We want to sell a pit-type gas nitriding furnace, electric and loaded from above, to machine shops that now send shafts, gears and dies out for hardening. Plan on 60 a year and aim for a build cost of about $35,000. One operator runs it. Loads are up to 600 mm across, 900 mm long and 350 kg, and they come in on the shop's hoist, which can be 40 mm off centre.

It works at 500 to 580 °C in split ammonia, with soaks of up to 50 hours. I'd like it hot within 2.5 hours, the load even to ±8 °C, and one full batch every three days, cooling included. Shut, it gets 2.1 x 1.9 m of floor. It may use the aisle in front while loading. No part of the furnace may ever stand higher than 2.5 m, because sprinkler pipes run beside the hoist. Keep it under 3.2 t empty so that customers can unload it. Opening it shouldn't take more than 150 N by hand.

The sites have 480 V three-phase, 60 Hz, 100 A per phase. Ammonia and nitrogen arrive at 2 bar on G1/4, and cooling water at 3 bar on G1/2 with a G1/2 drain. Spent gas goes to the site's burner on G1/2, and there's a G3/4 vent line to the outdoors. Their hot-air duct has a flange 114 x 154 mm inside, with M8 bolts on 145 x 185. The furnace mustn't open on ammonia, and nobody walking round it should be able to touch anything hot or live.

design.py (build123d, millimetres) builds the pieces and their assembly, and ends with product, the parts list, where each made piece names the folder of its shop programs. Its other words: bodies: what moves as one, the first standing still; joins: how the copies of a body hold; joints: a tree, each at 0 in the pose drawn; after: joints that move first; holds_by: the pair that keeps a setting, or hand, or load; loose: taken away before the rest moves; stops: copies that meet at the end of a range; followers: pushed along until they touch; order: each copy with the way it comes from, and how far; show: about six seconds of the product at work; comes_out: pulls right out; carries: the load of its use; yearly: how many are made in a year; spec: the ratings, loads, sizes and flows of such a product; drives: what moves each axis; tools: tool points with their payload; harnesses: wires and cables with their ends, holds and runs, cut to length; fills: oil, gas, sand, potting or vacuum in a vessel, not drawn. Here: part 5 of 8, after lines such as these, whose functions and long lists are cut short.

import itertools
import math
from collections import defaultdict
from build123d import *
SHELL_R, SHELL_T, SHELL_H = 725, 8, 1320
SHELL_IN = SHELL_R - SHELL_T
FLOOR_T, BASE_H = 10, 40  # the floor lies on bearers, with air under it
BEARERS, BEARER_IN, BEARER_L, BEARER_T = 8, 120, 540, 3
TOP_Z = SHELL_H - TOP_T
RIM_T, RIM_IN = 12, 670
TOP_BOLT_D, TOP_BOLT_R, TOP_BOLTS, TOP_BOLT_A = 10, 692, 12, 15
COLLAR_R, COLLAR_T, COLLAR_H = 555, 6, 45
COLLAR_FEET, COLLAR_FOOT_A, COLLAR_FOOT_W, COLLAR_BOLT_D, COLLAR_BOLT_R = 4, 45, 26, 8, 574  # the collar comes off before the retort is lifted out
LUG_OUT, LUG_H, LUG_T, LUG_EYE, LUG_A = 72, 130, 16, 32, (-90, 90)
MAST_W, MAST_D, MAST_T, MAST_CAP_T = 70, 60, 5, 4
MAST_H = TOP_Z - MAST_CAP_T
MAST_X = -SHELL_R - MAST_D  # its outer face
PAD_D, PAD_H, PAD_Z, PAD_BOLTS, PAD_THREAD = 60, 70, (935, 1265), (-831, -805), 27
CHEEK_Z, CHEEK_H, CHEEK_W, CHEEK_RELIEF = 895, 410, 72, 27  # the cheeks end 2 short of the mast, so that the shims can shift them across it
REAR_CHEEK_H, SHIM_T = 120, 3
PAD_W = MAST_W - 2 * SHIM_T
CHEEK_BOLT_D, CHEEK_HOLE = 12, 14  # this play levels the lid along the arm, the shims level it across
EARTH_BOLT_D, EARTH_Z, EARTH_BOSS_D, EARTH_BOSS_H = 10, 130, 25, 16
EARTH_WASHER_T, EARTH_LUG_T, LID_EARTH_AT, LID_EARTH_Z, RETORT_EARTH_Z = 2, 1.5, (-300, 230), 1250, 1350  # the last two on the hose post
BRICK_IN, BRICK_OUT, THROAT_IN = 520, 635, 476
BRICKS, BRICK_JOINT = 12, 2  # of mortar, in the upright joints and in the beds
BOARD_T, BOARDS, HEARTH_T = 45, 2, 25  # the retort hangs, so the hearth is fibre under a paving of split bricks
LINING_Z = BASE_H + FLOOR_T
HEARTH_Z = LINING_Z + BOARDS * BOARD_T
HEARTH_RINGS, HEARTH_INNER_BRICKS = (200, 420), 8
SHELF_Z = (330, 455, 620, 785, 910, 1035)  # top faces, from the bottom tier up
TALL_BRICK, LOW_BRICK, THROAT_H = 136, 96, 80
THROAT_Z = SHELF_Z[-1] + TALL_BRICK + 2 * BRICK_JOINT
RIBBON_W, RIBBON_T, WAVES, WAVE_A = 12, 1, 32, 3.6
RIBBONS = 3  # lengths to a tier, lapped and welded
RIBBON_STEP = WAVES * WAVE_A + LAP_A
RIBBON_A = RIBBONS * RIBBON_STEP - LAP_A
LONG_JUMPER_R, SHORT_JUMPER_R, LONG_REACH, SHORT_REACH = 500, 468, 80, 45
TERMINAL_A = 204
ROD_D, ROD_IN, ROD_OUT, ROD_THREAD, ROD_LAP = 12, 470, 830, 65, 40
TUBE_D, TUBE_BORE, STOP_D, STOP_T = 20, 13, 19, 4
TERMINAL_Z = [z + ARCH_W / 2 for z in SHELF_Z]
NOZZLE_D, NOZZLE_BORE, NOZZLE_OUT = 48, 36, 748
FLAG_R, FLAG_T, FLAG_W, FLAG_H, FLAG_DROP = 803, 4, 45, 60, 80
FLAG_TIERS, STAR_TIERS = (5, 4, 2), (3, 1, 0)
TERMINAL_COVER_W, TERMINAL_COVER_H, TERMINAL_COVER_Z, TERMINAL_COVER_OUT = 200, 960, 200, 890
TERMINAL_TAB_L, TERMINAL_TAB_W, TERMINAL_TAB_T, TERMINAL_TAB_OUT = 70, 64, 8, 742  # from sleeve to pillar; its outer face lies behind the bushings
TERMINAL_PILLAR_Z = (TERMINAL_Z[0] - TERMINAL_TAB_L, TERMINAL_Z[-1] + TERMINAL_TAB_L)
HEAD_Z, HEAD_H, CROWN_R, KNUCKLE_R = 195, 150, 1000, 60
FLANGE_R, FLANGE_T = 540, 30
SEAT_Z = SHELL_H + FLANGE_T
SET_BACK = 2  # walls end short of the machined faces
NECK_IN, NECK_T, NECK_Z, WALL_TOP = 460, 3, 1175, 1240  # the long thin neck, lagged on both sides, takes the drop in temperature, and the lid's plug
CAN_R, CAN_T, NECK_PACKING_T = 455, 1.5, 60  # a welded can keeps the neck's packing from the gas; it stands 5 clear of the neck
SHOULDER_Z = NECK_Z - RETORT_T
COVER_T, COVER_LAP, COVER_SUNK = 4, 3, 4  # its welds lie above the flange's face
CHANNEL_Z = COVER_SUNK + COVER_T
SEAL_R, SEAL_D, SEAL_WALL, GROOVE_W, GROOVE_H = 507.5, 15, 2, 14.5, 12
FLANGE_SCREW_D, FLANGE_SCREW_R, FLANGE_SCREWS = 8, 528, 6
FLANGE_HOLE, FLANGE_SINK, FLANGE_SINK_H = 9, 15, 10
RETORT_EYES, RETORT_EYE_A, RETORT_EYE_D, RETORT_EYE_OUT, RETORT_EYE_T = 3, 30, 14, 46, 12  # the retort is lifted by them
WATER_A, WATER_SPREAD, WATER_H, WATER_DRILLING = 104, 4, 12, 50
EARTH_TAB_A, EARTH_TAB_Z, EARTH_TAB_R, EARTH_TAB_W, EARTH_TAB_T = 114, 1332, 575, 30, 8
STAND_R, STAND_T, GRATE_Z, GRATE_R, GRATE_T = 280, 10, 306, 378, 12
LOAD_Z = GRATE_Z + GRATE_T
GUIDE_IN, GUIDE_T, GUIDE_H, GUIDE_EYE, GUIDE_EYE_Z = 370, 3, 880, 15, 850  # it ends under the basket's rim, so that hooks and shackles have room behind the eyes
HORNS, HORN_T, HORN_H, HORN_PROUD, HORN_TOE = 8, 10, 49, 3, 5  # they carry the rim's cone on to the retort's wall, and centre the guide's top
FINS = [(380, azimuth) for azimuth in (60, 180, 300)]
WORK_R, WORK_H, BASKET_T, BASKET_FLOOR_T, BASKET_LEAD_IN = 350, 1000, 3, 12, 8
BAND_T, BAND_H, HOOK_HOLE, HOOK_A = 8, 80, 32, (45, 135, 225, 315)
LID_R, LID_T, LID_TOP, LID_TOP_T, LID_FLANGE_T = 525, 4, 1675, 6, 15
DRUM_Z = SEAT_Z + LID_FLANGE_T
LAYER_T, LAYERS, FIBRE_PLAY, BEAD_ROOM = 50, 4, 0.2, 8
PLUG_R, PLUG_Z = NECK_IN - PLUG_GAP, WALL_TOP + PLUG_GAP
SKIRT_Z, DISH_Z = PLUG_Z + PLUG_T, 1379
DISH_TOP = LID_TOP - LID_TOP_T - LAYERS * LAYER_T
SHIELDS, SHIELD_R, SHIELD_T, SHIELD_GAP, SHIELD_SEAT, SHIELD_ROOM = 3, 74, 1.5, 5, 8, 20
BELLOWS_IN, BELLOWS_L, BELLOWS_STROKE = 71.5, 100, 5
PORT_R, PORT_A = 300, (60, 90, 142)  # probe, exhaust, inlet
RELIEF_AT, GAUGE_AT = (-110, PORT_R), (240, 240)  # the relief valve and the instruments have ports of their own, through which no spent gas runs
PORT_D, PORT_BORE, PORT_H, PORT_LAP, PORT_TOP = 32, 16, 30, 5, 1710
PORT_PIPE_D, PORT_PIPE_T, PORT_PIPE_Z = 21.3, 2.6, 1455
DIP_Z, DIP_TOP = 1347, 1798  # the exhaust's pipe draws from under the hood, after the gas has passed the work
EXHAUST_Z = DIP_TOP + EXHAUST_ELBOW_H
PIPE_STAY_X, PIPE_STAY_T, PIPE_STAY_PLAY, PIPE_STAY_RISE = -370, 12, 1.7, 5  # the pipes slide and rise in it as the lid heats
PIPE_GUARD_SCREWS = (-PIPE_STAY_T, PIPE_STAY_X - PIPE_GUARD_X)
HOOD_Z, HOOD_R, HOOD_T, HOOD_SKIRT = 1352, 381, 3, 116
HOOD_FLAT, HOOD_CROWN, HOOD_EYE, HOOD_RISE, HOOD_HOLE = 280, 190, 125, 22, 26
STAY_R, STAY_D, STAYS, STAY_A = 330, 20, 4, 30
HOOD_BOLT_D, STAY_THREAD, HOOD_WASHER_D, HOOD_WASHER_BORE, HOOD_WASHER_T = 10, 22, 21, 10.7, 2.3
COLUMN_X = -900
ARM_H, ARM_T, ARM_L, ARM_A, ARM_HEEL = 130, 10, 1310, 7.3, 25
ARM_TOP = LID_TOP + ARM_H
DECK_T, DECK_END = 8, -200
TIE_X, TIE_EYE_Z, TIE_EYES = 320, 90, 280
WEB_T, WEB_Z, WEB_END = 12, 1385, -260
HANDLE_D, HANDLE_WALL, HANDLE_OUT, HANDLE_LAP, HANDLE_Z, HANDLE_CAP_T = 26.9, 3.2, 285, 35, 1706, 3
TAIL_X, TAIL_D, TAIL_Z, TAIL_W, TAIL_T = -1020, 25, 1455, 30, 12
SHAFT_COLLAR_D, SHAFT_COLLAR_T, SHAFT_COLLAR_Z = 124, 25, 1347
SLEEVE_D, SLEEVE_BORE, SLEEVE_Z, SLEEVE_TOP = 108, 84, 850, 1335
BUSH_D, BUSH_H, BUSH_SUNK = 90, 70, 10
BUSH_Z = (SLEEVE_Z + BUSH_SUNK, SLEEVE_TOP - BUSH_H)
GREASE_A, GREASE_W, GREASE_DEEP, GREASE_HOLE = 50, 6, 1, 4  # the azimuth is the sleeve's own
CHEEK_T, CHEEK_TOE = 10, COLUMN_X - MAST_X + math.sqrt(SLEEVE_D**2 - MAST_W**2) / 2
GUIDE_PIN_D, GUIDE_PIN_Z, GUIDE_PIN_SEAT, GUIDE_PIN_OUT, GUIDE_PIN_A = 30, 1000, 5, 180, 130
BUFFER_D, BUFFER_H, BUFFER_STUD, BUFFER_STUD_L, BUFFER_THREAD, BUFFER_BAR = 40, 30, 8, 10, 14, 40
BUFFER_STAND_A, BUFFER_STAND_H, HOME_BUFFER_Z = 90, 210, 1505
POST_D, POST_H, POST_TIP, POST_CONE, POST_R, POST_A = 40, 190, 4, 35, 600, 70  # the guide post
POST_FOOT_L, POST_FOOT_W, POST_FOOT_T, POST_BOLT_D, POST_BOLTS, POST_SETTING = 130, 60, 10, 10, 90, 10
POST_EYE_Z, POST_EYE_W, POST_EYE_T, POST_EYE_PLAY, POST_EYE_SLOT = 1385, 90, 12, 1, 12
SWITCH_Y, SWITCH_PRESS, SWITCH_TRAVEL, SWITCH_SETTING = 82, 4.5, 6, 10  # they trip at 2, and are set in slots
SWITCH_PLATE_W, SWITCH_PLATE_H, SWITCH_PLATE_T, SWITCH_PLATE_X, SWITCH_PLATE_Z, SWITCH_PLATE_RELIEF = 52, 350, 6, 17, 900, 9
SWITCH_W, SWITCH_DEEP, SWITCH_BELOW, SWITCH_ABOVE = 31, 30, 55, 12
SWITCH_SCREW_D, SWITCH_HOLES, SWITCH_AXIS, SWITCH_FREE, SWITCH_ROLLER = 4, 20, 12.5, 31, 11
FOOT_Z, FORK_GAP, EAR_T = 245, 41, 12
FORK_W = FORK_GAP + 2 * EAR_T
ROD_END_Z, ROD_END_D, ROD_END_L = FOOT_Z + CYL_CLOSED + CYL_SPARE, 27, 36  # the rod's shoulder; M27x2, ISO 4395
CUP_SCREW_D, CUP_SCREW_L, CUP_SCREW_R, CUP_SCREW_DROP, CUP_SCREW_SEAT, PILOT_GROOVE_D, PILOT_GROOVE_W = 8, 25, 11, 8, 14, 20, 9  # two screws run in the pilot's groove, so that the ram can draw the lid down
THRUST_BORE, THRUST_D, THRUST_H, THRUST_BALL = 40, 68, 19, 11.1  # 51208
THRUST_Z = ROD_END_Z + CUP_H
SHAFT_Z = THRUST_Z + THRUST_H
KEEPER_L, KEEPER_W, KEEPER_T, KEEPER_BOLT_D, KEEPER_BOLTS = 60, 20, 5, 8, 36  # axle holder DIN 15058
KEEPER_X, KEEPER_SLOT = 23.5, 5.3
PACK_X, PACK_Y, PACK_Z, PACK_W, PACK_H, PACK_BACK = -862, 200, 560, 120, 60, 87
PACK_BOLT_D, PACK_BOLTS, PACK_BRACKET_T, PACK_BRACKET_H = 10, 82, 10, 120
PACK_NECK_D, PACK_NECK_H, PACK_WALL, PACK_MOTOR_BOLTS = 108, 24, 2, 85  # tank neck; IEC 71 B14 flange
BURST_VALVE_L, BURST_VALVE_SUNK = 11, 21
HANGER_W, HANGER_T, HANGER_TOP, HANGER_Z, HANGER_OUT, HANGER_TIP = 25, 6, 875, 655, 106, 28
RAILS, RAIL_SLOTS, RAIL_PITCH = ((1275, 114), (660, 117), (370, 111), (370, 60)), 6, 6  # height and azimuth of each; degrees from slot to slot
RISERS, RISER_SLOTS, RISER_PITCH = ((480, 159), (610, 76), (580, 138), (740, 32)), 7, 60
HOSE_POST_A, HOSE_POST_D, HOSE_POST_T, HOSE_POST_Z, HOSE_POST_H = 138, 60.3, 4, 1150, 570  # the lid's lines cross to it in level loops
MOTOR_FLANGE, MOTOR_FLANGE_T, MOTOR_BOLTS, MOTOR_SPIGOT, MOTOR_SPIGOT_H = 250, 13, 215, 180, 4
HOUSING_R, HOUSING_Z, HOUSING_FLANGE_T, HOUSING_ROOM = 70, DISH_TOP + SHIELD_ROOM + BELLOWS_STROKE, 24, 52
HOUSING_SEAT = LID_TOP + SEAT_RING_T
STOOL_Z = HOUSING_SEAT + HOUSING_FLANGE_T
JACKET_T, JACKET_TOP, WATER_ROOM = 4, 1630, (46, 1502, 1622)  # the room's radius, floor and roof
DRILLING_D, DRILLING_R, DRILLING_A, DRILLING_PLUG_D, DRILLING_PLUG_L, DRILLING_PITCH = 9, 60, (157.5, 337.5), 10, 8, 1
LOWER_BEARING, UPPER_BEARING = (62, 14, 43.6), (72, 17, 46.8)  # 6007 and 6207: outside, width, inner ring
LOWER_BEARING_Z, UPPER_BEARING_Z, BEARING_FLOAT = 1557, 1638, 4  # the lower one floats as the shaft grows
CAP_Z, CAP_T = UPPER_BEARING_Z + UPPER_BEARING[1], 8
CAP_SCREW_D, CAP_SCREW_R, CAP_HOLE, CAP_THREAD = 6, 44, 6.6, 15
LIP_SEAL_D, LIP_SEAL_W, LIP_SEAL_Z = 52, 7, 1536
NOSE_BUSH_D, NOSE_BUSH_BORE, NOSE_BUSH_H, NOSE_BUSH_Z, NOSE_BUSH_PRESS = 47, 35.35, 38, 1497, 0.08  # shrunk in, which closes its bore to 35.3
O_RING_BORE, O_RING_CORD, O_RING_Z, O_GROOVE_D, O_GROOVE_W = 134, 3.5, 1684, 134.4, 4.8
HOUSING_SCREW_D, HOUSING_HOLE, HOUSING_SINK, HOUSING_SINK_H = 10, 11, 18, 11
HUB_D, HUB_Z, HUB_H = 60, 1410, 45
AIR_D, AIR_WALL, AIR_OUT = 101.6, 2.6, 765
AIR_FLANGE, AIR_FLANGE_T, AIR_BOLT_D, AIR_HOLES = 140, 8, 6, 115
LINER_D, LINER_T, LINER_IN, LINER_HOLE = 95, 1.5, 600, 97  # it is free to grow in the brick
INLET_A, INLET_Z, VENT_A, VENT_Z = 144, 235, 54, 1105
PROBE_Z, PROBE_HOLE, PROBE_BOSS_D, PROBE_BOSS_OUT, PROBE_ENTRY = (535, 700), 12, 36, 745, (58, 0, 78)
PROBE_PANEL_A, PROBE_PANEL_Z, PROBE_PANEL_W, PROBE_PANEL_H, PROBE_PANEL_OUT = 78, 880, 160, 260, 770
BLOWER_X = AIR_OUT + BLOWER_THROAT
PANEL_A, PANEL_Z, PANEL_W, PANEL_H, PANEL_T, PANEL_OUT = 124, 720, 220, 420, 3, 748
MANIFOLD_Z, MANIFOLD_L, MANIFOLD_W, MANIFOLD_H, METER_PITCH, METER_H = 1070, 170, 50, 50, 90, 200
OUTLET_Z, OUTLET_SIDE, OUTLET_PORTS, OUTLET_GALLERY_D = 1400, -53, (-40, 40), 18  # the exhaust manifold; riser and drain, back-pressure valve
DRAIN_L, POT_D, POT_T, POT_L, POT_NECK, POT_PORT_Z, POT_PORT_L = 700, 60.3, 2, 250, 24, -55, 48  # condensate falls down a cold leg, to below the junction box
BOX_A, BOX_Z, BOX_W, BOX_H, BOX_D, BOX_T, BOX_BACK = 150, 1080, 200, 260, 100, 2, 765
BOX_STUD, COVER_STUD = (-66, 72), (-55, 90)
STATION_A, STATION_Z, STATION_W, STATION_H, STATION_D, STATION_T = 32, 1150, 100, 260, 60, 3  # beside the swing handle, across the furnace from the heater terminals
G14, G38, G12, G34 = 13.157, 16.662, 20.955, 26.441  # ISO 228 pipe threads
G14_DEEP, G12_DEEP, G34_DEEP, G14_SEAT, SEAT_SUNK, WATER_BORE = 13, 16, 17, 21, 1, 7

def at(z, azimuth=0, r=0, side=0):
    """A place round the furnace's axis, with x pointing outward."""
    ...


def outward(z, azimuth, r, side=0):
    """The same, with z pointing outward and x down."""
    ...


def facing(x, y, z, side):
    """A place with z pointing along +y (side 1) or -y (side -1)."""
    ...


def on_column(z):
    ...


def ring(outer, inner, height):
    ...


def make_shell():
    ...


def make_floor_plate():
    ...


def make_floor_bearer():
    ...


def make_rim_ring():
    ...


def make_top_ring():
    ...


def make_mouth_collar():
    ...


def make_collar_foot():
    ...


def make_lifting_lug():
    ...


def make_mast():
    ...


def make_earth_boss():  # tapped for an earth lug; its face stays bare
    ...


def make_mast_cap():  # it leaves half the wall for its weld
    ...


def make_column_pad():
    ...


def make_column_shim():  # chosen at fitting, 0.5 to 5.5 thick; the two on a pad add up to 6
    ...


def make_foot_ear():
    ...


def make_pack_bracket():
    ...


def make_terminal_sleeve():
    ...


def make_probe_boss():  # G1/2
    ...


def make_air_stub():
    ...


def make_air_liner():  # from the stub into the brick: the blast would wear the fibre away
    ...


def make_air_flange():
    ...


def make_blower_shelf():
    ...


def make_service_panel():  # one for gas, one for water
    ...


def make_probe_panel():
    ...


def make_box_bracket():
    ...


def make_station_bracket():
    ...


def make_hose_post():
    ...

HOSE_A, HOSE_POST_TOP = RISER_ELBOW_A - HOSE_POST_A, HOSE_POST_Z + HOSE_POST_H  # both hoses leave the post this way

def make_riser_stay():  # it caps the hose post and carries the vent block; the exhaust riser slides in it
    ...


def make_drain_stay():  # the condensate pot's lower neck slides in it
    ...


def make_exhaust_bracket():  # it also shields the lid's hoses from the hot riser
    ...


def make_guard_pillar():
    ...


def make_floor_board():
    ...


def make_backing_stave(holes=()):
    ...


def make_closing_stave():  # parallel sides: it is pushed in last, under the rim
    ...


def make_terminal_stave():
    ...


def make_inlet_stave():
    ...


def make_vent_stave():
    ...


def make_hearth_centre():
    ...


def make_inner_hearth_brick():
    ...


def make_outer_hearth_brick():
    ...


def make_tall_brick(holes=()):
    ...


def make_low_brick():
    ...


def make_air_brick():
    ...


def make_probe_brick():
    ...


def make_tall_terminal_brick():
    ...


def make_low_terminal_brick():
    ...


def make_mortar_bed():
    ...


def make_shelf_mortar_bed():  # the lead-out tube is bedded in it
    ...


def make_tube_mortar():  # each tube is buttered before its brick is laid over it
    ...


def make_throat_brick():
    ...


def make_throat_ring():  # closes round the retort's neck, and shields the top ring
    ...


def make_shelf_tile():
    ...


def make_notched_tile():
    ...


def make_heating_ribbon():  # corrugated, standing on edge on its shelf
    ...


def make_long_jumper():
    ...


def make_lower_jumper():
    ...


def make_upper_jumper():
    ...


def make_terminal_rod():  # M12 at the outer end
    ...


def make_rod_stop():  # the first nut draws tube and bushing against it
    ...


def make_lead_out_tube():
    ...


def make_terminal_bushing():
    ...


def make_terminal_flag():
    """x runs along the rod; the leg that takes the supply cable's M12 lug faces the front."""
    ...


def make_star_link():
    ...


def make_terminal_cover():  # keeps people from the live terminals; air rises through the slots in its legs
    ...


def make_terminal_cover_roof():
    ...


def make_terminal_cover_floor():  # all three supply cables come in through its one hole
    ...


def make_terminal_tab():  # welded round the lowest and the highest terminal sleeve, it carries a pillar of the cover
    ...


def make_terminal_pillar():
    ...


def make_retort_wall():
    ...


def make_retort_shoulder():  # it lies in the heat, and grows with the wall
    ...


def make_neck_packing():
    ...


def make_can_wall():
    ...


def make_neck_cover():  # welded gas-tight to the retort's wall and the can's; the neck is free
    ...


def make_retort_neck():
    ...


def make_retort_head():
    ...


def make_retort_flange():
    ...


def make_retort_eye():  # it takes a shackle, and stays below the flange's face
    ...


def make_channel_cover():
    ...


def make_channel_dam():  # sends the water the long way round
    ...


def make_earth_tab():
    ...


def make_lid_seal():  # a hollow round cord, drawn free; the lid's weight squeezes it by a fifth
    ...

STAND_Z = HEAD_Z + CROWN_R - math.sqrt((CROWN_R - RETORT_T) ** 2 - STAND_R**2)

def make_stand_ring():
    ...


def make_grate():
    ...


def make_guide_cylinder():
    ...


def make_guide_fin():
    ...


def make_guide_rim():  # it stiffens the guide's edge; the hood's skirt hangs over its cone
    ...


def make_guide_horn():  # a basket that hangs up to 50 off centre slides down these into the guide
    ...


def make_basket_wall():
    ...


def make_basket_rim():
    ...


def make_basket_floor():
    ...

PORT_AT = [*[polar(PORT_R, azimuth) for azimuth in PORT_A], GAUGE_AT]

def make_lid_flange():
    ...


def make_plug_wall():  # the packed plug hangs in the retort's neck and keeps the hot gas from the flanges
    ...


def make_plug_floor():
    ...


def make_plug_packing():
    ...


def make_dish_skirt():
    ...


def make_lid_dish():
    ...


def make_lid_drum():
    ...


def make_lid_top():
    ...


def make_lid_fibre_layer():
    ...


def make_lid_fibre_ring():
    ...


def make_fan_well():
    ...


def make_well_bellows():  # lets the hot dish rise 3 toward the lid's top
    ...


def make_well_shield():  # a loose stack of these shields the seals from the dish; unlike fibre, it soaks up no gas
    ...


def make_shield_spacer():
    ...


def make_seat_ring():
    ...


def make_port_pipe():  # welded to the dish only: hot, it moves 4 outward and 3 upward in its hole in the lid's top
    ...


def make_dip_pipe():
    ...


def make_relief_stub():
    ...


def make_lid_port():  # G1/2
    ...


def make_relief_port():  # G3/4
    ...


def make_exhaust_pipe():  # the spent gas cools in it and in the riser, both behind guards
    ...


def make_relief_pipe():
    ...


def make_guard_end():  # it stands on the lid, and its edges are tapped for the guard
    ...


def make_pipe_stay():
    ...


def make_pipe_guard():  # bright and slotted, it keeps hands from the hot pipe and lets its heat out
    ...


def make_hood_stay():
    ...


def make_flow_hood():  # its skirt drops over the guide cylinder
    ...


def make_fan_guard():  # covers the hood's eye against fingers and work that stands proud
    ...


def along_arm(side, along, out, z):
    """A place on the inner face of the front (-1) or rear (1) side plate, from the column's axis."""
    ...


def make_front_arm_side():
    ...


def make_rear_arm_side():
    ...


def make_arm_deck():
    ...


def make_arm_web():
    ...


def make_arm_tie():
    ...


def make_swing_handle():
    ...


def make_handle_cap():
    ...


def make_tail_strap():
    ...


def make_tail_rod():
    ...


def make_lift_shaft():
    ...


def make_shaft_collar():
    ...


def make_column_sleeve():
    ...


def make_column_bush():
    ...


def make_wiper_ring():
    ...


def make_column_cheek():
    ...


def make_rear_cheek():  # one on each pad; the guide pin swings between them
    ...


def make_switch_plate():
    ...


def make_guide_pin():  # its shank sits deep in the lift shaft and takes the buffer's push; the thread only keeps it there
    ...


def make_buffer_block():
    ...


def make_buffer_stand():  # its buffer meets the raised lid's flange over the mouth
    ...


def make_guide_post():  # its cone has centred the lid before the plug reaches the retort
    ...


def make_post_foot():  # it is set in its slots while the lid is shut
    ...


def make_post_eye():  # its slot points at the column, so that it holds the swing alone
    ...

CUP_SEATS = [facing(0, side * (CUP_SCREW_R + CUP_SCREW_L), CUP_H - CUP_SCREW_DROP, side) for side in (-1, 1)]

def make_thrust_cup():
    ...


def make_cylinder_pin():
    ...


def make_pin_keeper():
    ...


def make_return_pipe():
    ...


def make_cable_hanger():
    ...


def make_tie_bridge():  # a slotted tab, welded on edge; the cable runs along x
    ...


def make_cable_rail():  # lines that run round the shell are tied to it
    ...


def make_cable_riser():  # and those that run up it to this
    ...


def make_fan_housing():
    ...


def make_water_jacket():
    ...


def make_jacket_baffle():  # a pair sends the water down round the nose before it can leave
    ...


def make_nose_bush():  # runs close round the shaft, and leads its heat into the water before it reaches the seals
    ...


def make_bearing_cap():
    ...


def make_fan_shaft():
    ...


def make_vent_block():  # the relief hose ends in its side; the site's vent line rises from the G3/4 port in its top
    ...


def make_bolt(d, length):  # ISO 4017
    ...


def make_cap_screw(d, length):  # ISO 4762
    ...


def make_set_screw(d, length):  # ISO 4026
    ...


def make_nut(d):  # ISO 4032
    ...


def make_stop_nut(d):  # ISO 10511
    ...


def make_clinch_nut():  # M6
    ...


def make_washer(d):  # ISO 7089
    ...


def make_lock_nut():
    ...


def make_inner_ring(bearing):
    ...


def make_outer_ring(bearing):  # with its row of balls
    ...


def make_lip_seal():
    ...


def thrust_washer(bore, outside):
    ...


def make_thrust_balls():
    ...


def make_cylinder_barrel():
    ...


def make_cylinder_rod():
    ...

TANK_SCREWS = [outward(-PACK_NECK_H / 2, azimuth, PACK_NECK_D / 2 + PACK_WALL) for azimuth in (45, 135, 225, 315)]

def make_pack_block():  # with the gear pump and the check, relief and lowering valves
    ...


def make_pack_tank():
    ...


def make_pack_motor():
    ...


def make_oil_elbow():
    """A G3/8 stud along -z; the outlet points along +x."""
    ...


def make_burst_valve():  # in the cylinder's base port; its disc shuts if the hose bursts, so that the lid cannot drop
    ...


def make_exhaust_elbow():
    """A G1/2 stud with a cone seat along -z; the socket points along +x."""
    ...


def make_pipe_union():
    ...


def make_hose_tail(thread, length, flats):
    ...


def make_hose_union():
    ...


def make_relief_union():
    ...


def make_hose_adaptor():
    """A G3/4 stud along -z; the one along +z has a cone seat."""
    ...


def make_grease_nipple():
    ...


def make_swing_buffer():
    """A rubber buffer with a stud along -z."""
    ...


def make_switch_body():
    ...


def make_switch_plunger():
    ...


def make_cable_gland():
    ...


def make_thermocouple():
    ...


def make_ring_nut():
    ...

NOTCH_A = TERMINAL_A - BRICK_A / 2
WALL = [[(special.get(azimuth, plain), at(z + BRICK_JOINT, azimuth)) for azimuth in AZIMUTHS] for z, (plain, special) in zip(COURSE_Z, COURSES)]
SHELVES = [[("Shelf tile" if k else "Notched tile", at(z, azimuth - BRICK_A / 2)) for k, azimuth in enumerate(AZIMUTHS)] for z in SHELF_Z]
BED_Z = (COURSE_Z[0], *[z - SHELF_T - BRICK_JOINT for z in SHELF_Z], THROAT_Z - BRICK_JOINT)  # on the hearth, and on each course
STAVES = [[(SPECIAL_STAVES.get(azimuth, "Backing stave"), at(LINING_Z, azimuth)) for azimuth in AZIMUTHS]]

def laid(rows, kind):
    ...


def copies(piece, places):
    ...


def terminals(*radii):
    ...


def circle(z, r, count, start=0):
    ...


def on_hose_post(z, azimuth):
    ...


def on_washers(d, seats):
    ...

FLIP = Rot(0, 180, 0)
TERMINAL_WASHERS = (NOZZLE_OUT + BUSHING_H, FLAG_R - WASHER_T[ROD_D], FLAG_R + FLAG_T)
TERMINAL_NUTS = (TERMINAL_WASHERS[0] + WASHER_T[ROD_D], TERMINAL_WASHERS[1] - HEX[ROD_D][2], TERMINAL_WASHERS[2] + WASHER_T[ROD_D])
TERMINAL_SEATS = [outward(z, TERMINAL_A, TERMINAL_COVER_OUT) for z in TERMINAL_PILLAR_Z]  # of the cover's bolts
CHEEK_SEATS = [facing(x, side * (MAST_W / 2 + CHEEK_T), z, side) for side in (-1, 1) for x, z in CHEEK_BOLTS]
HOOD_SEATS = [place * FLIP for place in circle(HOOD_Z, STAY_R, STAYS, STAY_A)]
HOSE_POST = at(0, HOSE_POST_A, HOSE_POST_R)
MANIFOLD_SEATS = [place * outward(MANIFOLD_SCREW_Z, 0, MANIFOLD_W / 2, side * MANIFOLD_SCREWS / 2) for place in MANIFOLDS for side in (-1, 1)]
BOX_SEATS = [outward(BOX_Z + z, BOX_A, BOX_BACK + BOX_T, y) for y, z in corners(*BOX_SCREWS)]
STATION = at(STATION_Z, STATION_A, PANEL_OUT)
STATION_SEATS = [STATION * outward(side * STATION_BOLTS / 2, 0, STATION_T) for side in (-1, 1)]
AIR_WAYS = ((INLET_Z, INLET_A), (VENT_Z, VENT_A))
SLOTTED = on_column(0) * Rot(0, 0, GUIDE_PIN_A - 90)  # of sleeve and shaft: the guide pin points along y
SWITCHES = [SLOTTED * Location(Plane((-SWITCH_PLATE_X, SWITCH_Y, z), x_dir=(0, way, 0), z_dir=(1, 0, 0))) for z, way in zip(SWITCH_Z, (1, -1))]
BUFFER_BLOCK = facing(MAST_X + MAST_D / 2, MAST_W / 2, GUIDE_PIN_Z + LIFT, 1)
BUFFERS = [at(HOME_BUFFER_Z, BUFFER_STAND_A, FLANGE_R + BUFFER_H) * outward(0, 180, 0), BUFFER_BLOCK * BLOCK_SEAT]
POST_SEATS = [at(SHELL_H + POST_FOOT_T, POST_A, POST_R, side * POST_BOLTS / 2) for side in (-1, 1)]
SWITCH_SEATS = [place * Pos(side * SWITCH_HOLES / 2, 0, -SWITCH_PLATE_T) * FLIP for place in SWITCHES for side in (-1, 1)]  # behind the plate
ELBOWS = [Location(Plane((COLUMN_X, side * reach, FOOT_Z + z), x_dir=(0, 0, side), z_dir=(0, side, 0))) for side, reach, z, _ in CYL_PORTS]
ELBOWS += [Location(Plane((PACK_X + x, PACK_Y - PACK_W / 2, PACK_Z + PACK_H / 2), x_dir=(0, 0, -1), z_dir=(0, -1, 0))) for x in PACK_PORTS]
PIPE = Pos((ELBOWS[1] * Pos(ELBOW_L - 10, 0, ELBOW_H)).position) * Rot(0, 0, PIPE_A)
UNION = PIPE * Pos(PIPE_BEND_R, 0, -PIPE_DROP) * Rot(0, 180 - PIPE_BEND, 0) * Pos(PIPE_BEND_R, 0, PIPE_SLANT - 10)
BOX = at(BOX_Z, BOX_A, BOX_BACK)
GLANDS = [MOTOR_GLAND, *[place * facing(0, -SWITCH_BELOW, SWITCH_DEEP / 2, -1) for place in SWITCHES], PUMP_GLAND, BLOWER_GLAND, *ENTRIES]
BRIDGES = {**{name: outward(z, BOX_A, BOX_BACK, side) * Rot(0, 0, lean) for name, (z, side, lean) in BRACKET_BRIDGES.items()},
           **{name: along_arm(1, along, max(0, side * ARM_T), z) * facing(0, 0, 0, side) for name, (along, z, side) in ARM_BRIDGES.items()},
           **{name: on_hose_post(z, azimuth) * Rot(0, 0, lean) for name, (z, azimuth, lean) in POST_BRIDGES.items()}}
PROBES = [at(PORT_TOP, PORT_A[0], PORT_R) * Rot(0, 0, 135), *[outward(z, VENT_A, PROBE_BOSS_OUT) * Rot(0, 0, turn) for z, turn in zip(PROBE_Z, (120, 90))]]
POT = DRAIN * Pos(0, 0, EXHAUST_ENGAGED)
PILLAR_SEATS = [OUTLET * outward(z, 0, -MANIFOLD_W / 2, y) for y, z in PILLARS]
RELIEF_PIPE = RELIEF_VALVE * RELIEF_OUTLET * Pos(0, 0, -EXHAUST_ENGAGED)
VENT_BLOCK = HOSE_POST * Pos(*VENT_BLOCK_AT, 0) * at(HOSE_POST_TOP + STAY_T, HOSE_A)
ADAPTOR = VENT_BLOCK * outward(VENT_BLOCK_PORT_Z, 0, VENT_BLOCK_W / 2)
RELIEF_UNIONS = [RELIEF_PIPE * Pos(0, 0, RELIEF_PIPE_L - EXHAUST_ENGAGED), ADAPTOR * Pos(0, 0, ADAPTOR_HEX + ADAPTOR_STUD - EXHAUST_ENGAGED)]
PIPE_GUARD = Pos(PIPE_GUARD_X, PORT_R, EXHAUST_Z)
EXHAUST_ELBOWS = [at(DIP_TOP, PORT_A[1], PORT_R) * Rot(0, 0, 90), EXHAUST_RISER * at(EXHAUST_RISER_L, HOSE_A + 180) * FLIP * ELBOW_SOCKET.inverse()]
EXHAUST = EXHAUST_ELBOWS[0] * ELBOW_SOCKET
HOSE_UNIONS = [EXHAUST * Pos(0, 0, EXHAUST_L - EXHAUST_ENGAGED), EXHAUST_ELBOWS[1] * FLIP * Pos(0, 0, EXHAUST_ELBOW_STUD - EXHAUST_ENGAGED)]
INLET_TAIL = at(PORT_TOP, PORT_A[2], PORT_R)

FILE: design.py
EARTH_BOSSES = [facing(MAST_X + MAST_D / 2, MAST_W / 2, EARTH_Z, 1), Pos(*LID_EARTH_AT, LID_TOP), on_hose_post(LID_EARTH_Z, HOSE_POST_A), on_hose_post(RETORT_EARTH_Z, HOSE_POST_A + 180)]
EARTHS = [*[place * Pos(0, 0, EARTH_BOSS_H) for place in EARTH_BOSSES], at(EARTH_TAB_Z + EARTH_TAB_T, EARTH_TAB_A, EARTH_TAB_R)]  # the supply's; both ends of the lid's lead, and of the retort's
EARTH_STUDS = [BOX * outward(BOX_STUD[1], 0, BOX_T, BOX_STUD[0]), BOX * outward(COVER_STUD[1], 0, BOX_D, COVER_STUD[0]) * Rot(180, 0, 0)]

if __name__ == "__main__":
    air_bolt, ring_nut = make_bolt(AIR_BOLT_D, 12), make_ring_nut()
    assembly = Compound(children=[
        at(0) * make_shell(),  # Shell-1
        at(BASE_H) * make_floor_plate(),  # Floor plate-1
        *copies(make_floor_bearer(), [outward(BASE_H / 2, k * 360 / BEARERS, BEARER_IN) for k in range(BEARERS)]),  # Floor bearer
        at(TOP_Z - RIM_T) * make_rim_ring(),  # Rim ring-1
        at(TOP_Z) * make_top_ring(),  # Top ring-1
        at(SHELL_H) * make_mouth_collar(),  # Mouth collar-1
        *copies(make_collar_foot(), circle(SHELL_H, 0, COLLAR_FEET, COLLAR_FOOT_A)),  # Collar foot
        *copies(make_bolt(COLLAR_BOLT_D, 16), circle(SHELL_H + COLLAR_T, COLLAR_BOLT_R, COLLAR_FEET, COLLAR_FOOT_A)),  # Collar bolt
        *copies(make_bolt(TOP_BOLT_D, 25), circle(SHELL_H, TOP_BOLT_R, TOP_BOLTS, TOP_BOLT_A)),  # Top ring bolt
        *copies(make_lifting_lug(), [at(TOP_Z, azimuth, SHELL_R) for azimuth in LUG_A]),  # Lifting lug
        Pos(MAST_X + MAST_D / 2, 0, 0) * make_mast(),  # Mast-1
        Pos(MAST_X + MAST_D / 2, 0, MAST_H) * make_mast_cap(),  # Mast cap-1
        *copies(make_column_pad(), [Pos(MAST_X, 0, z) for z in PAD_Z]),  # Column pad
        *copies(make_foot_ear(), [Pos(COLUMN_X, side * (FORK_GAP + EAR_T) / 2, FOOT_Z) for side in (-1, 1)]),  # Foot ear
        Pos(PACK_X + PACK_BACK, PACK_Y, PACK_Z + PACK_H / 2) * make_pack_bracket(),  # Pack bracket-1
        *copies(make_terminal_sleeve(), terminals(SHELL_IN)),  # Terminal sleeve
        *copies(make_probe_boss(), [outward(z, VENT_A, SHELL_IN) for z in PROBE_Z]),  # Probe boss
        *copies(make_air_stub(), [outward(z, azimuth, SHELL_IN) for z, azimuth in AIR_WAYS]),  # Air stub
        *copies(make_air_flange(), [outward(z, azimuth, AIR_OUT - AIR_FLANGE_T) for z, azimuth in AIR_WAYS]),  # Air flange
        at(0, INLET_A, BLOWER_X) * make_blower_shelf(),  # Blower shelf-1
        *copies(make_service_panel(), [at(PANEL_Z, azimuth, PANEL_OUT) for azimuth in (PANEL_A, WATER_A)]),  # Service panel
        at(PROBE_PANEL_Z, PROBE_PANEL_A, PROBE_PANEL_OUT) * make_probe_panel(),  # Probe panel-1
        BOX * make_box_bracket(),  # Box bracket-1
        STATION * make_station_bracket(),  # Station bracket-1
        *copies(make_clinch_nut(), [seat * Pos(0, 0, -grip - PANEL_T) * FLIP for seats, grip in ((MANIFOLD_SEATS[:4], MANIFOLD_W), (BOX_SEATS, BOX_T), (STATION_SEATS, STATION_T)) for seat in seats]),  # Panel nut
        *copies(make_cable_rail(), [at(*place) for place in RAILS]),  # Cable rail
        *copies(make_cable_riser(), [at(*place, SHELL_R) for place in RISERS]),  # Cable riser
        *copies(make_tie_bridge(), BRIDGES.values()),  # Tie bridge
        HOSE_POST * Pos(0, 0, HOSE_POST_Z) * make_hose_post(),  # Hose post-1
        HOSE_POST * Pos(0, 0, HOSE_POST_TOP) * make_riser_stay(),  # Riser stay-1
        HOSE_POST * Pos(HOSE_POST_D / 2, OUTLET_SIDE, OUTLET_Z) * make_exhaust_bracket(),  # Exhaust bracket-1
        *copies(make_guard_pillar(), PILLAR_SEATS),  # Guard pillar
        VENT_BLOCK * make_vent_block(),  # Vent block-1
        HOSE_POST * Pos(0, 0, POT.position.Z - POT_L + POT_NECK / 2) * make_drain_stay(),  # Drain stay-1
        *copies(make_earth_boss(), EARTH_BOSSES),  # Earth boss
        *copies(ring(9, 5.25, EARTH_WASHER_T), EARTHS),  # Earth washer
        *copies(make_bolt(EARTH_BOLT_D, 16), [place * Pos(0, 0, EARTH_WASHER_T + (EARTH_LUG_T if k else 0)) for k, place in enumerate(EARTHS)]),  # Earth bolt

        *copies(make_floor_board(), [at(LINING_Z + k * BOARD_T) for k in range(BOARDS)]),  # Floor board
        *copies(make_backing_stave(), laid(STAVES, "Backing stave")),  # Backing stave
        *copies(make_terminal_stave(), laid(STAVES, "Terminal stave")),  # Terminal stave
        *copies(make_inlet_stave(), laid(STAVES, "Inlet stave")),  # Inlet stave
        *copies(make_vent_stave(), laid(STAVES, "Vent stave")),  # Vent stave
        *copies(make_closing_stave(), laid(STAVES, "Closing stave")),  # Closing stave
        at(HEARTH_Z) * make_hearth_centre(),  # Hearth centre-1
        *copies(make_inner_hearth_brick(), circle(HEARTH_Z, 0, HEARTH_INNER_BRICKS)),  # Inner hearth brick
        *copies(make_outer_hearth_brick(), circle(HEARTH_Z, 0, BRICKS, NOTCH_A)),  # Outer hearth brick
        *copies(make_tall_brick(), laid(WALL, "Tall brick")),  # Tall brick
        *copies(make_low_brick(), laid(WALL, "Low brick")),  # Low brick
        *copies(make_air_brick(), laid(WALL, "Air brick")),  # Air brick
        *copies(make_probe_brick(), laid(WALL, "Probe brick")),  # Probe brick
        *copies(make_tall_terminal_brick(), laid(WALL, "Tall terminal brick")),  # Tall terminal brick
        *copies(make_low_terminal_brick(), laid(WALL, "Low terminal brick")),  # Low terminal brick
        *copies(make_shelf_tile(), laid(SHELVES, "Shelf tile")),  # Shelf tile
        *copies(make_notched_tile(), laid(SHELVES, "Notched tile")),  # Notched tile
        *copies(make_mortar_bed(), map(at, BED_Z)),  # Mortar bed
        *copies(make_shelf_mortar_bed(), [at(z, TERMINAL_A) for z in SHELF_Z]),  # Shelf mortar bed
        *copies(make_throat_brick(), circle(THROAT_Z, 0, BRICKS, NOTCH_A)),  # Throat brick
        at(THROAT_Z + THROAT_H) * make_throat_ring(),  # Throat ring-1
        *copies(make_air_liner(), [outward(z, azimuth, LINER_IN) for z, azimuth in AIR_WAYS]),  # Air liner

        *copies(make_heating_ribbon(), [at(z, TERMINAL_A + k * RIBBON_STEP) for z in SHELF_Z for k in range(RIBBONS)]),  # Heating ribbon
        at(SHELF_Z[0], TERMINAL_A + RIBBON_A, LONG_JUMPER_R, RIBBON_T / 2) * make_long_jumper(),  # Long jumper-1
        at(SHELF_Z[1], TERMINAL_A + RIBBON_A, SHORT_JUMPER_R, RIBBON_T / 2) * make_lower_jumper(),  # Lower jumper-1
        at(SHELF_Z[3], TERMINAL_A + RIBBON_A, SHORT_JUMPER_R, RIBBON_T / 2) * make_upper_jumper(),  # Upper jumper-1
        *copies(make_lead_out_tube(), terminals(BRICK_IN)),  # Lead-out tube
        *copies(make_tube_mortar(), [at(z, TERMINAL_A) for z in SHELF_Z]),  # Tube mortar
        *copies(make_terminal_rod(), terminals(ROD_IN)),  # Terminal rod
        *copies(make_rod_stop(), terminals(BRICK_IN - STOP_T)),  # Rod stop
        *copies(make_terminal_bushing(), terminals(NOZZLE_OUT)),  # Terminal bushing
        *copies(make_washer(ROD_D), terminals(*TERMINAL_WASHERS)),  # Terminal washer
        *copies(make_nut(ROD_D), terminals(*TERMINAL_NUTS)),  # Terminal nut
        *copies(make_terminal_flag(), [at(TERMINAL_Z[tier], TERMINAL_A, FLAG_R) for tier in FLAG_TIERS]),  # Terminal flag
        at(TERMINAL_Z[0], TERMINAL_A, FLAG_R) * make_star_link(),  # Star link-1
        at(TERMINAL_COVER_Z, TERMINAL_A, TERMINAL_COVER_OUT) * make_terminal_cover(),  # Terminal cover-1
        at(TERMINAL_COVER_Z + TERMINAL_COVER_H, TERMINAL_A, TERMINAL_COVER_OUT) * make_terminal_cover_roof(),  # Terminal cover roof-1
        at(TERMINAL_COVER_Z - PANEL_T, TERMINAL_A, TERMINAL_COVER_OUT) * make_terminal_cover_floor(),  # Terminal cover floor-1
        *copies(make_terminal_tab(), [outward(TERMINAL_Z[tier], TERMINAL_A, TERMINAL_TAB_OUT - TERMINAL_TAB_T) * Rot(0, 0, turn) for tier, turn in ((0, 0), (-1, 180))]),  # Terminal tab
        *copies(make_terminal_pillar(), [outward(z, TERMINAL_A, TERMINAL_TAB_OUT) for z in TERMINAL_PILLAR_Z]),  # Terminal pillar
        *copies(ring(5.5, 3.2, 1), TERMINAL_SEATS),  # Terminal cover washer
        *copies(air_bolt, [seat * Pos(0, 0, 1) for seat in TERMINAL_SEATS]),  # Terminal cover bolt

        at(HEAD_Z + HEAD_H) * make_retort_wall(),  # Retort wall-1
        at(HEAD_Z) * make_retort_head(),  # Retort head-1
        at(SHOULDER_Z) * make_retort_shoulder(),  # Retort shoulder-1
        at(NECK_Z) * make_retort_neck(),  # Retort neck-1
        at(NECK_Z) * make_neck_packing(),  # Neck packing-1
        at(NECK_Z) * make_can_wall(),  # Can wall-1
        at(NECK_Z + NECK_PACKING_T) * make_neck_cover(),  # Neck cover-1
        at(SHELL_H) * make_retort_flange(),  # Retort flange-1
        at(SHELL_H + COVER_SUNK) * make_channel_cover(),  # Channel cover-1
        at(SHELL_H + CHANNEL_Z, WATER_A) * make_channel_dam(),  # Channel dam-1
        at(EARTH_TAB_Z, EARTH_TAB_A) * make_earth_tab(),  # Earth tab-1
        *copies(make_retort_eye(), circle(SHELL_H + SET_BACK, FLANGE_R, RETORT_EYES, RETORT_EYE_A)),  # Retort eye
        *copies(make_cap_screw(FLANGE_SCREW_D, 30), circle(SEAT_Z - FLANGE_SINK_H, FLANGE_SCREW_R, FLANGE_SCREWS)),  # Retort screw
        at(SEAT_Z - GROOVE_H) * make_lid_seal(),  # Lid seal-1
        at(STAND_Z) * make_stand_ring(),  # Stand ring-1
        at(GRATE_Z) * make_grate(),  # Grate-1
        at(LOAD_Z) * make_guide_cylinder(),  # Guide cylinder-1
        *copies(make_guide_fin(), [at(z, azimuth, GUIDE_IN + GUIDE_T) for z, azimuth in FINS]),  # Guide fin
        at(LOAD_Z + GUIDE_H) * make_guide_rim(),  # Guide rim-1
        *copies(make_guide_horn(), circle(LOAD_Z + GUIDE_H, GUIDE_IN, HORNS, 180 / HORNS)),  # Guide horn
        at(LOAD_Z) * make_basket_floor(),  # Basket floor-1
        at(LOAD_Z + BASKET_FLOOR_T) * make_basket_wall(),  # Basket wall-1
        at(LOAD_Z + BASKET_FLOOR_T + WORK_H - BAND_H) * make_basket_rim(),  # Basket rim-1

        at(SEAT_Z) * make_lid_flange(),  # Lid flange-1
        at(SKIRT_Z) * make_plug_wall(),  # Plug wall-1
        at(PLUG_Z) * make_plug_floor(),  # Plug floor-1
        *copies(make_plug_packing(), [at(SKIRT_Z), at(SKIRT_Z + LAYER_T)]),  # Plug packing
        at(SKIRT_Z) * make_dish_skirt(),  # Dish skirt-1
        at(DISH_Z) * make_lid_dish(),  # Lid dish-1
        at(DRUM_Z) * make_lid_drum(),  # Lid drum-1
        at(LID_TOP - LID_TOP_T) * make_lid_top(),  # Lid top-1
        *copies(make_lid_fibre_ring(), [at(DRUM_Z), at(DRUM_Z + LAYER_T)]),  # Lid fibre ring
        *copies(make_lid_fibre_layer(), [at(DISH_TOP + (k + 1) * LAYER_T) * FLIP for k in range(LAYERS)]),  # Lid fibre layer
        at(DISH_TOP) * make_fan_well(),  # Fan well-1
        at(LID_TOP - BELLOWS_L) * make_well_bellows(),  # Well bellows-1
        *copies(make_shield_spacer(), [at(DISH_TOP + k * (SHIELD_GAP + SHIELD_T)) for k in range(SHIELDS)]),  # Shield spacer
        *copies(make_well_shield(), [at(DISH_TOP + k * (SHIELD_GAP + SHIELD_T) + SHIELD_GAP) for k in range(SHIELDS)]),  # Well shield
        at(LID_TOP) * make_seat_ring(),  # Seat ring-1
        *copies(make_port_pipe(), [Pos(*PORT_AT[k], PORT_PIPE_Z) for k in (0, 2, 3)]),  # Port pipe
        at(DIP_Z, PORT_A[1], PORT_R) * make_dip_pipe(),  # Dip pipe-1
        *copies(make_lid_port(), [Pos(*place, top - PORT_H) for place, top in zip(PORT_AT, (PORT_TOP, DIP_TOP, PORT_TOP, PORT_TOP))]),  # Lid port
        Pos(*RELIEF_AT, PORT_PIPE_Z) * make_relief_stub(),  # Relief stub-1
        Pos(*RELIEF_AT, PORT_TOP - PORT_H) * make_relief_port(),  # Relief port-1
        *copies(make_exhaust_elbow(), EXHAUST_ELBOWS),  # Exhaust elbow
        EXHAUST * make_exhaust_pipe(),  # Exhaust pipe-1
        Pos(PIPE_STAY_X, PORT_R, EXHAUST_Z) * make_pipe_stay(),  # Pipe stay-1
        *copies(make_hose_union(), HOSE_UNIONS),  # Hose union
        RELIEF_PIPE * make_relief_pipe(),  # Relief pipe-1
        *copies(make_relief_union(), RELIEF_UNIONS),  # Relief union
        ADAPTOR * make_hose_adaptor(),  # Hose adaptor-1
        PIPE_GUARD * Pos(PIPE_GUARD_SCREWS[0], 0, 0) * make_guard_end(),  # Guard end-1
        PIPE_GUARD * make_pipe_guard(),  # Pipe guard-1
        INLET_TAIL * make_hose_tail(G12, 12, 27),  # Inlet tail-1
        *copies(make_thermocouple(), PROBES),  # Thermocouple
        *copies(make_hood_stay(), circle(HOOD_Z + HOOD_T, STAY_R, STAYS, STAY_A)),  # Hood stay
        at(HOOD_Z) * make_flow_hood(),  # Flow hood-1
        at(HOOD_Z + HOOD_RISE - HOOD_T) * make_fan_guard(),  # Fan guard-1
        *copies(ring(HOOD_WASHER_D / 2, HOOD_WASHER_BORE / 2, HOOD_WASHER_T), HOOD_SEATS),  # Hood washer
        *copies(make_bolt(HOOD_BOLT_D, 20), [seat * Pos(0, 0, HOOD_WASHER_T) for seat in HOOD_SEATS]),  # Hood bolt

        along_arm(-1, -ARM_HEEL, ARM_T / 2, LID_TOP) * make_front_arm_side(),  # Front arm side-1
        along_arm(1, -ARM_HEEL, ARM_T / 2, LID_TOP) * make_rear_arm_side(),  # Rear arm side-1
        on_column(ARM_TOP - DECK_T) * make_arm_deck(),  # Arm deck-1
        on_column(WEB_Z) * make_arm_web(),  # Arm web-1
        Pos(TIE_X, 0, LID_TOP) * make_arm_tie(),  # Arm tie-1
        along_arm(-1, ARM_L - ARM_HEEL - HANDLE_LAP, -HANDLE_D / 2, HANDLE_Z) * Rot(0, 90, 0) * make_swing_handle(),  # Swing handle-1
        along_arm(-1, ARM_L - ARM_HEEL + HANDLE_OUT, -HANDLE_D / 2, HANDLE_Z) * Rot(0, 90, 0) * make_handle_cap(),  # Handle cap-1
        Pos(TAIL_X, 0, ARM_TOP - DECK_T) * make_tail_strap(),  # Tail strap-1
        Pos(TAIL_X, 0, TAIL_Z) * make_tail_rod(),  # Tail rod-1
        SLOTTED * at(SHAFT_Z) * make_lift_shaft(),  # Lift shaft-1
        on_column(SHAFT_COLLAR_Z) * make_shaft_collar(),  # Shaft collar-1
        SLOTTED * facing(0, GUIDE_PIN_SEAT, GUIDE_PIN_Z, 1) * make_guide_pin(),  # Guide pin-1
        BUFFER_BLOCK * make_buffer_block(),  # Buffer block-1
        at(SHELL_H, BUFFER_STAND_A, FLANGE_R + BUFFER_H + BUFFER_BAR / 2) * make_buffer_stand(),  # Buffer stand-1
        *copies(make_swing_buffer(), BUFFERS),  # Swing buffer
        at(SHELL_H, POST_A, POST_R) * make_post_foot(),  # Post foot-1
        at(SHELL_H + POST_FOOT_T, POST_A, POST_R) * make_guide_post(),  # Guide post-1
        *copies(make_washer(POST_BOLT_D), POST_SEATS),  # Post washer
        *copies(make_bolt(POST_BOLT_D, 25), on_washers(POST_BOLT_D, POST_SEATS)),  # Post bolt
        at(POST_EYE_Z, POST_A) * make_post_eye(),  # Post eye-1

        SLOTTED * at(SLEEVE_Z) * make_column_sleeve(),  # Column sleeve-1
        *copies(make_column_bush(), [on_column(z) for z in BUSH_Z]),  # Column bush
        on_column(SLEEVE_TOP) * make_wiper_ring(),  # Wiper ring-1
        *copies(make_grease_nipple(), [SLOTTED * outward(z + BUSH_H / 2, GREASE_A, SLEEVE_D / 2 - SEAT_SUNK) for z in BUSH_Z]),  # Grease nipple
        Pos(MAST_X, -(MAST_W + CHEEK_T) / 2, CHEEK_Z) * make_column_cheek(),  # Column cheek-1
        *copies(make_rear_cheek(), [Location((MAST_X, (MAST_W + CHEEK_T) / 2, z), (turn, 0, 0)) for z, turn in ((CHEEK_Z, 0), (CHEEK_Z + CHEEK_H, 180))]),  # Rear cheek
        *copies(make_column_shim(), [Pos(sum(PAD_BOLTS) / 2, side * (PAD_W + SHIM_T) / 2, z) for z in PAD_Z for side in (-1, 1)]),  # Column shim
        *copies(make_washer(CHEEK_BOLT_D), CHEEK_SEATS),  # Cheek washer
        *copies(make_bolt(CHEEK_BOLT_D, 35), on_washers(CHEEK_BOLT_D, CHEEK_SEATS)),  # Cheek bolt
        SLOTTED * Pos(-SWITCH_PLATE_X - SWITCH_PLATE_T, 0, SWITCH_PLATE_Z) * make_switch_plate(),  # Switch plate-1
        *copies(make_switch_body(), SWITCHES),  # Limit switch body
        *copies(make_switch_plunger(), [SWITCHES[0] * Pos(0, -SWITCH_PRESS, 0), SWITCHES[1]]),  # Limit switch plunger
        *copies(make_cap_screw(SWITCH_SCREW_D, 45), [seat * FLIP * Pos(0, 0, SWITCH_PLATE_T + SWITCH_DEEP) for seat in SWITCH_SEATS]),  # Switch screw
        *copies(make_washer(SWITCH_SCREW_D), SWITCH_SEATS),  # Switch washer
        *copies(make_stop_nut(SWITCH_SCREW_D), on_washers(SWITCH_SCREW_D, SWITCH_SEATS)),  # Switch nut
        *copies(make_cable_gland(), GLANDS),  # Cable gland
        Pos(COLUMN_X - SLEEVE_D / 2, 0, HANGER_Z) * make_cable_hanger(),  # Cable hanger-1
        on_column(FOOT_Z) * make_cylinder_barrel(),  # Lift cylinder barrel-1

        on_column(ROD_END_Z) * make_cylinder_rod(),  # Lift cylinder rod-1
        on_column(ROD_END_Z) * make_thrust_cup(),  # Thrust cup-1
        *copies(make_cap_screw(CUP_SCREW_D, CUP_SCREW_L), [on_column(ROD_END_Z) * seat for seat in CUP_SEATS]),  # Cup screw
        facing(COLUMN_X, 0, FOOT_Z, 1) * make_cylinder_pin(),  # Cylinder pin-1
        facing(COLUMN_X + KEEPER_X, FORK_W / 2, FOOT_Z, 1) * make_pin_keeper(),  # Pin keeper-1
        *copies(make_bolt(KEEPER_BOLT_D, 16), [facing(COLUMN_X + KEEPER_X, FORK_W / 2 + KEEPER_T, FOOT_Z + side * KEEPER_BOLTS / 2, 1) for side in (-1, 1)]),  # Keeper bolt
        on_column(THRUST_Z) * thrust_washer(THRUST_BORE + 2, THRUST_D),  # Thrust housing washer-1
        on_column(THRUST_Z + THRUST_H / 2) * make_thrust_balls(),  # Thrust balls-1
        on_column(SHAFT_Z) * FLIP * thrust_washer(THRUST_BORE, THRUST_D - 0.2),  # Thrust shaft washer-1
        Pos(PACK_X, PACK_Y, PACK_Z) * make_pack_block(),  # Power pack block-1
        Pos(PACK_X, PACK_Y, PACK_Z) * make_pack_tank(),  # Power pack tank-1
        Pos(PACK_X, PACK_Y, PACK_Z + PACK_H) * make_pack_motor(),  # Power pack motor-1
        *copies(make_cap_screw(6, 70), [Pos(PACK_X, PACK_Y) * place * FLIP for place in circle(PACK_Z, PACK_MOTOR_BOLTS / 2, 4)]),  # Pump motor screw
        *copies(make_bolt(6, 12), [Pos(PACK_X, PACK_Y, PACK_Z) * place for place in TANK_SCREWS]),  # Tank bolt
        *copies(make_bolt(PACK_BOLT_D, 25), [outward(PACK_Z + PACK_H / 2, 0, PACK_X + PACK_BACK + PACK_BRACKET_T, PACK_Y + side * PACK_BOLTS / 2) for side in (-1, 1)]),  # Pack bolt
        ELBOWS[0] * Pos(0, 0, -BURST_VALVE_SUNK) * make_burst_valve(),  # Burst valve-1
        *copies(make_oil_elbow(), ELBOWS),  # Oil elbow
        PIPE * make_return_pipe(),  # Return pipe-1
        UNION * make_pipe_union(),  # Pipe union-1

        at(HOUSING_SEAT) * make_fan_housing(),  # Fan housing-1
        at(HOUSING_Z) * make_water_jacket(),  # Water jacket-1
        *copies(make_jacket_baffle(), [at(WATER_ROOM[-1], azimuth + 90, WATER_ROOM[0]) for azimuth in DRILLING_A]),  # Jacket baffle
        at(NOSE_BUSH_Z) * make_nose_bush(),  # Nose bush-1
        at(O_RING_Z) * Torus((O_RING_BORE + O_RING_CORD) / 2, O_RING_CORD / 2),  # Housing O-ring-1
        *copies(make_set_screw(DRILLING_PLUG_D, DRILLING_PLUG_L), [at(STOOL_Z + MOTOR_SPIGOT_H, azimuth, DRILLING_R) for azimuth in DRILLING_A]),  # Drilling plug
        *copies(make_cap_screw(HOUSING_SCREW_D, 30), circle(STOOL_Z - HOUSING_SINK_H, MOTOR_BOLTS / 2, 4)),  # Housing screw
        *copies(make_lip_seal(), [at(LIP_SEAL_Z + k * LIP_SEAL_W) * FLIP for k in (1, 2)]),  # Shaft seal
        at(HUB_Z) * make_fan_shaft(),  # Fan shaft-1
        at(LOWER_BEARING_Z) * make_inner_ring(LOWER_BEARING),  # Lower bearing inner-1
        at(LOWER_BEARING_Z) * make_outer_ring(LOWER_BEARING),  # Lower bearing outer-1
        at(UPPER_BEARING_Z) * make_inner_ring(UPPER_BEARING),  # Upper bearing inner-1
        at(UPPER_BEARING_Z) * make_outer_ring(UPPER_BEARING),  # Upper bearing outer-1
        at(CAP_Z) * make_lock_nut(),  # Bearing lock nut-1
        at(CAP_Z) * make_bearing_cap(),  # Bearing cap-1
        *copies(make_cap_screw(CAP_SCREW_D, 20), circle(CAP_Z + CAP_T, CAP_SCREW_R, 4)),  # Cap screw
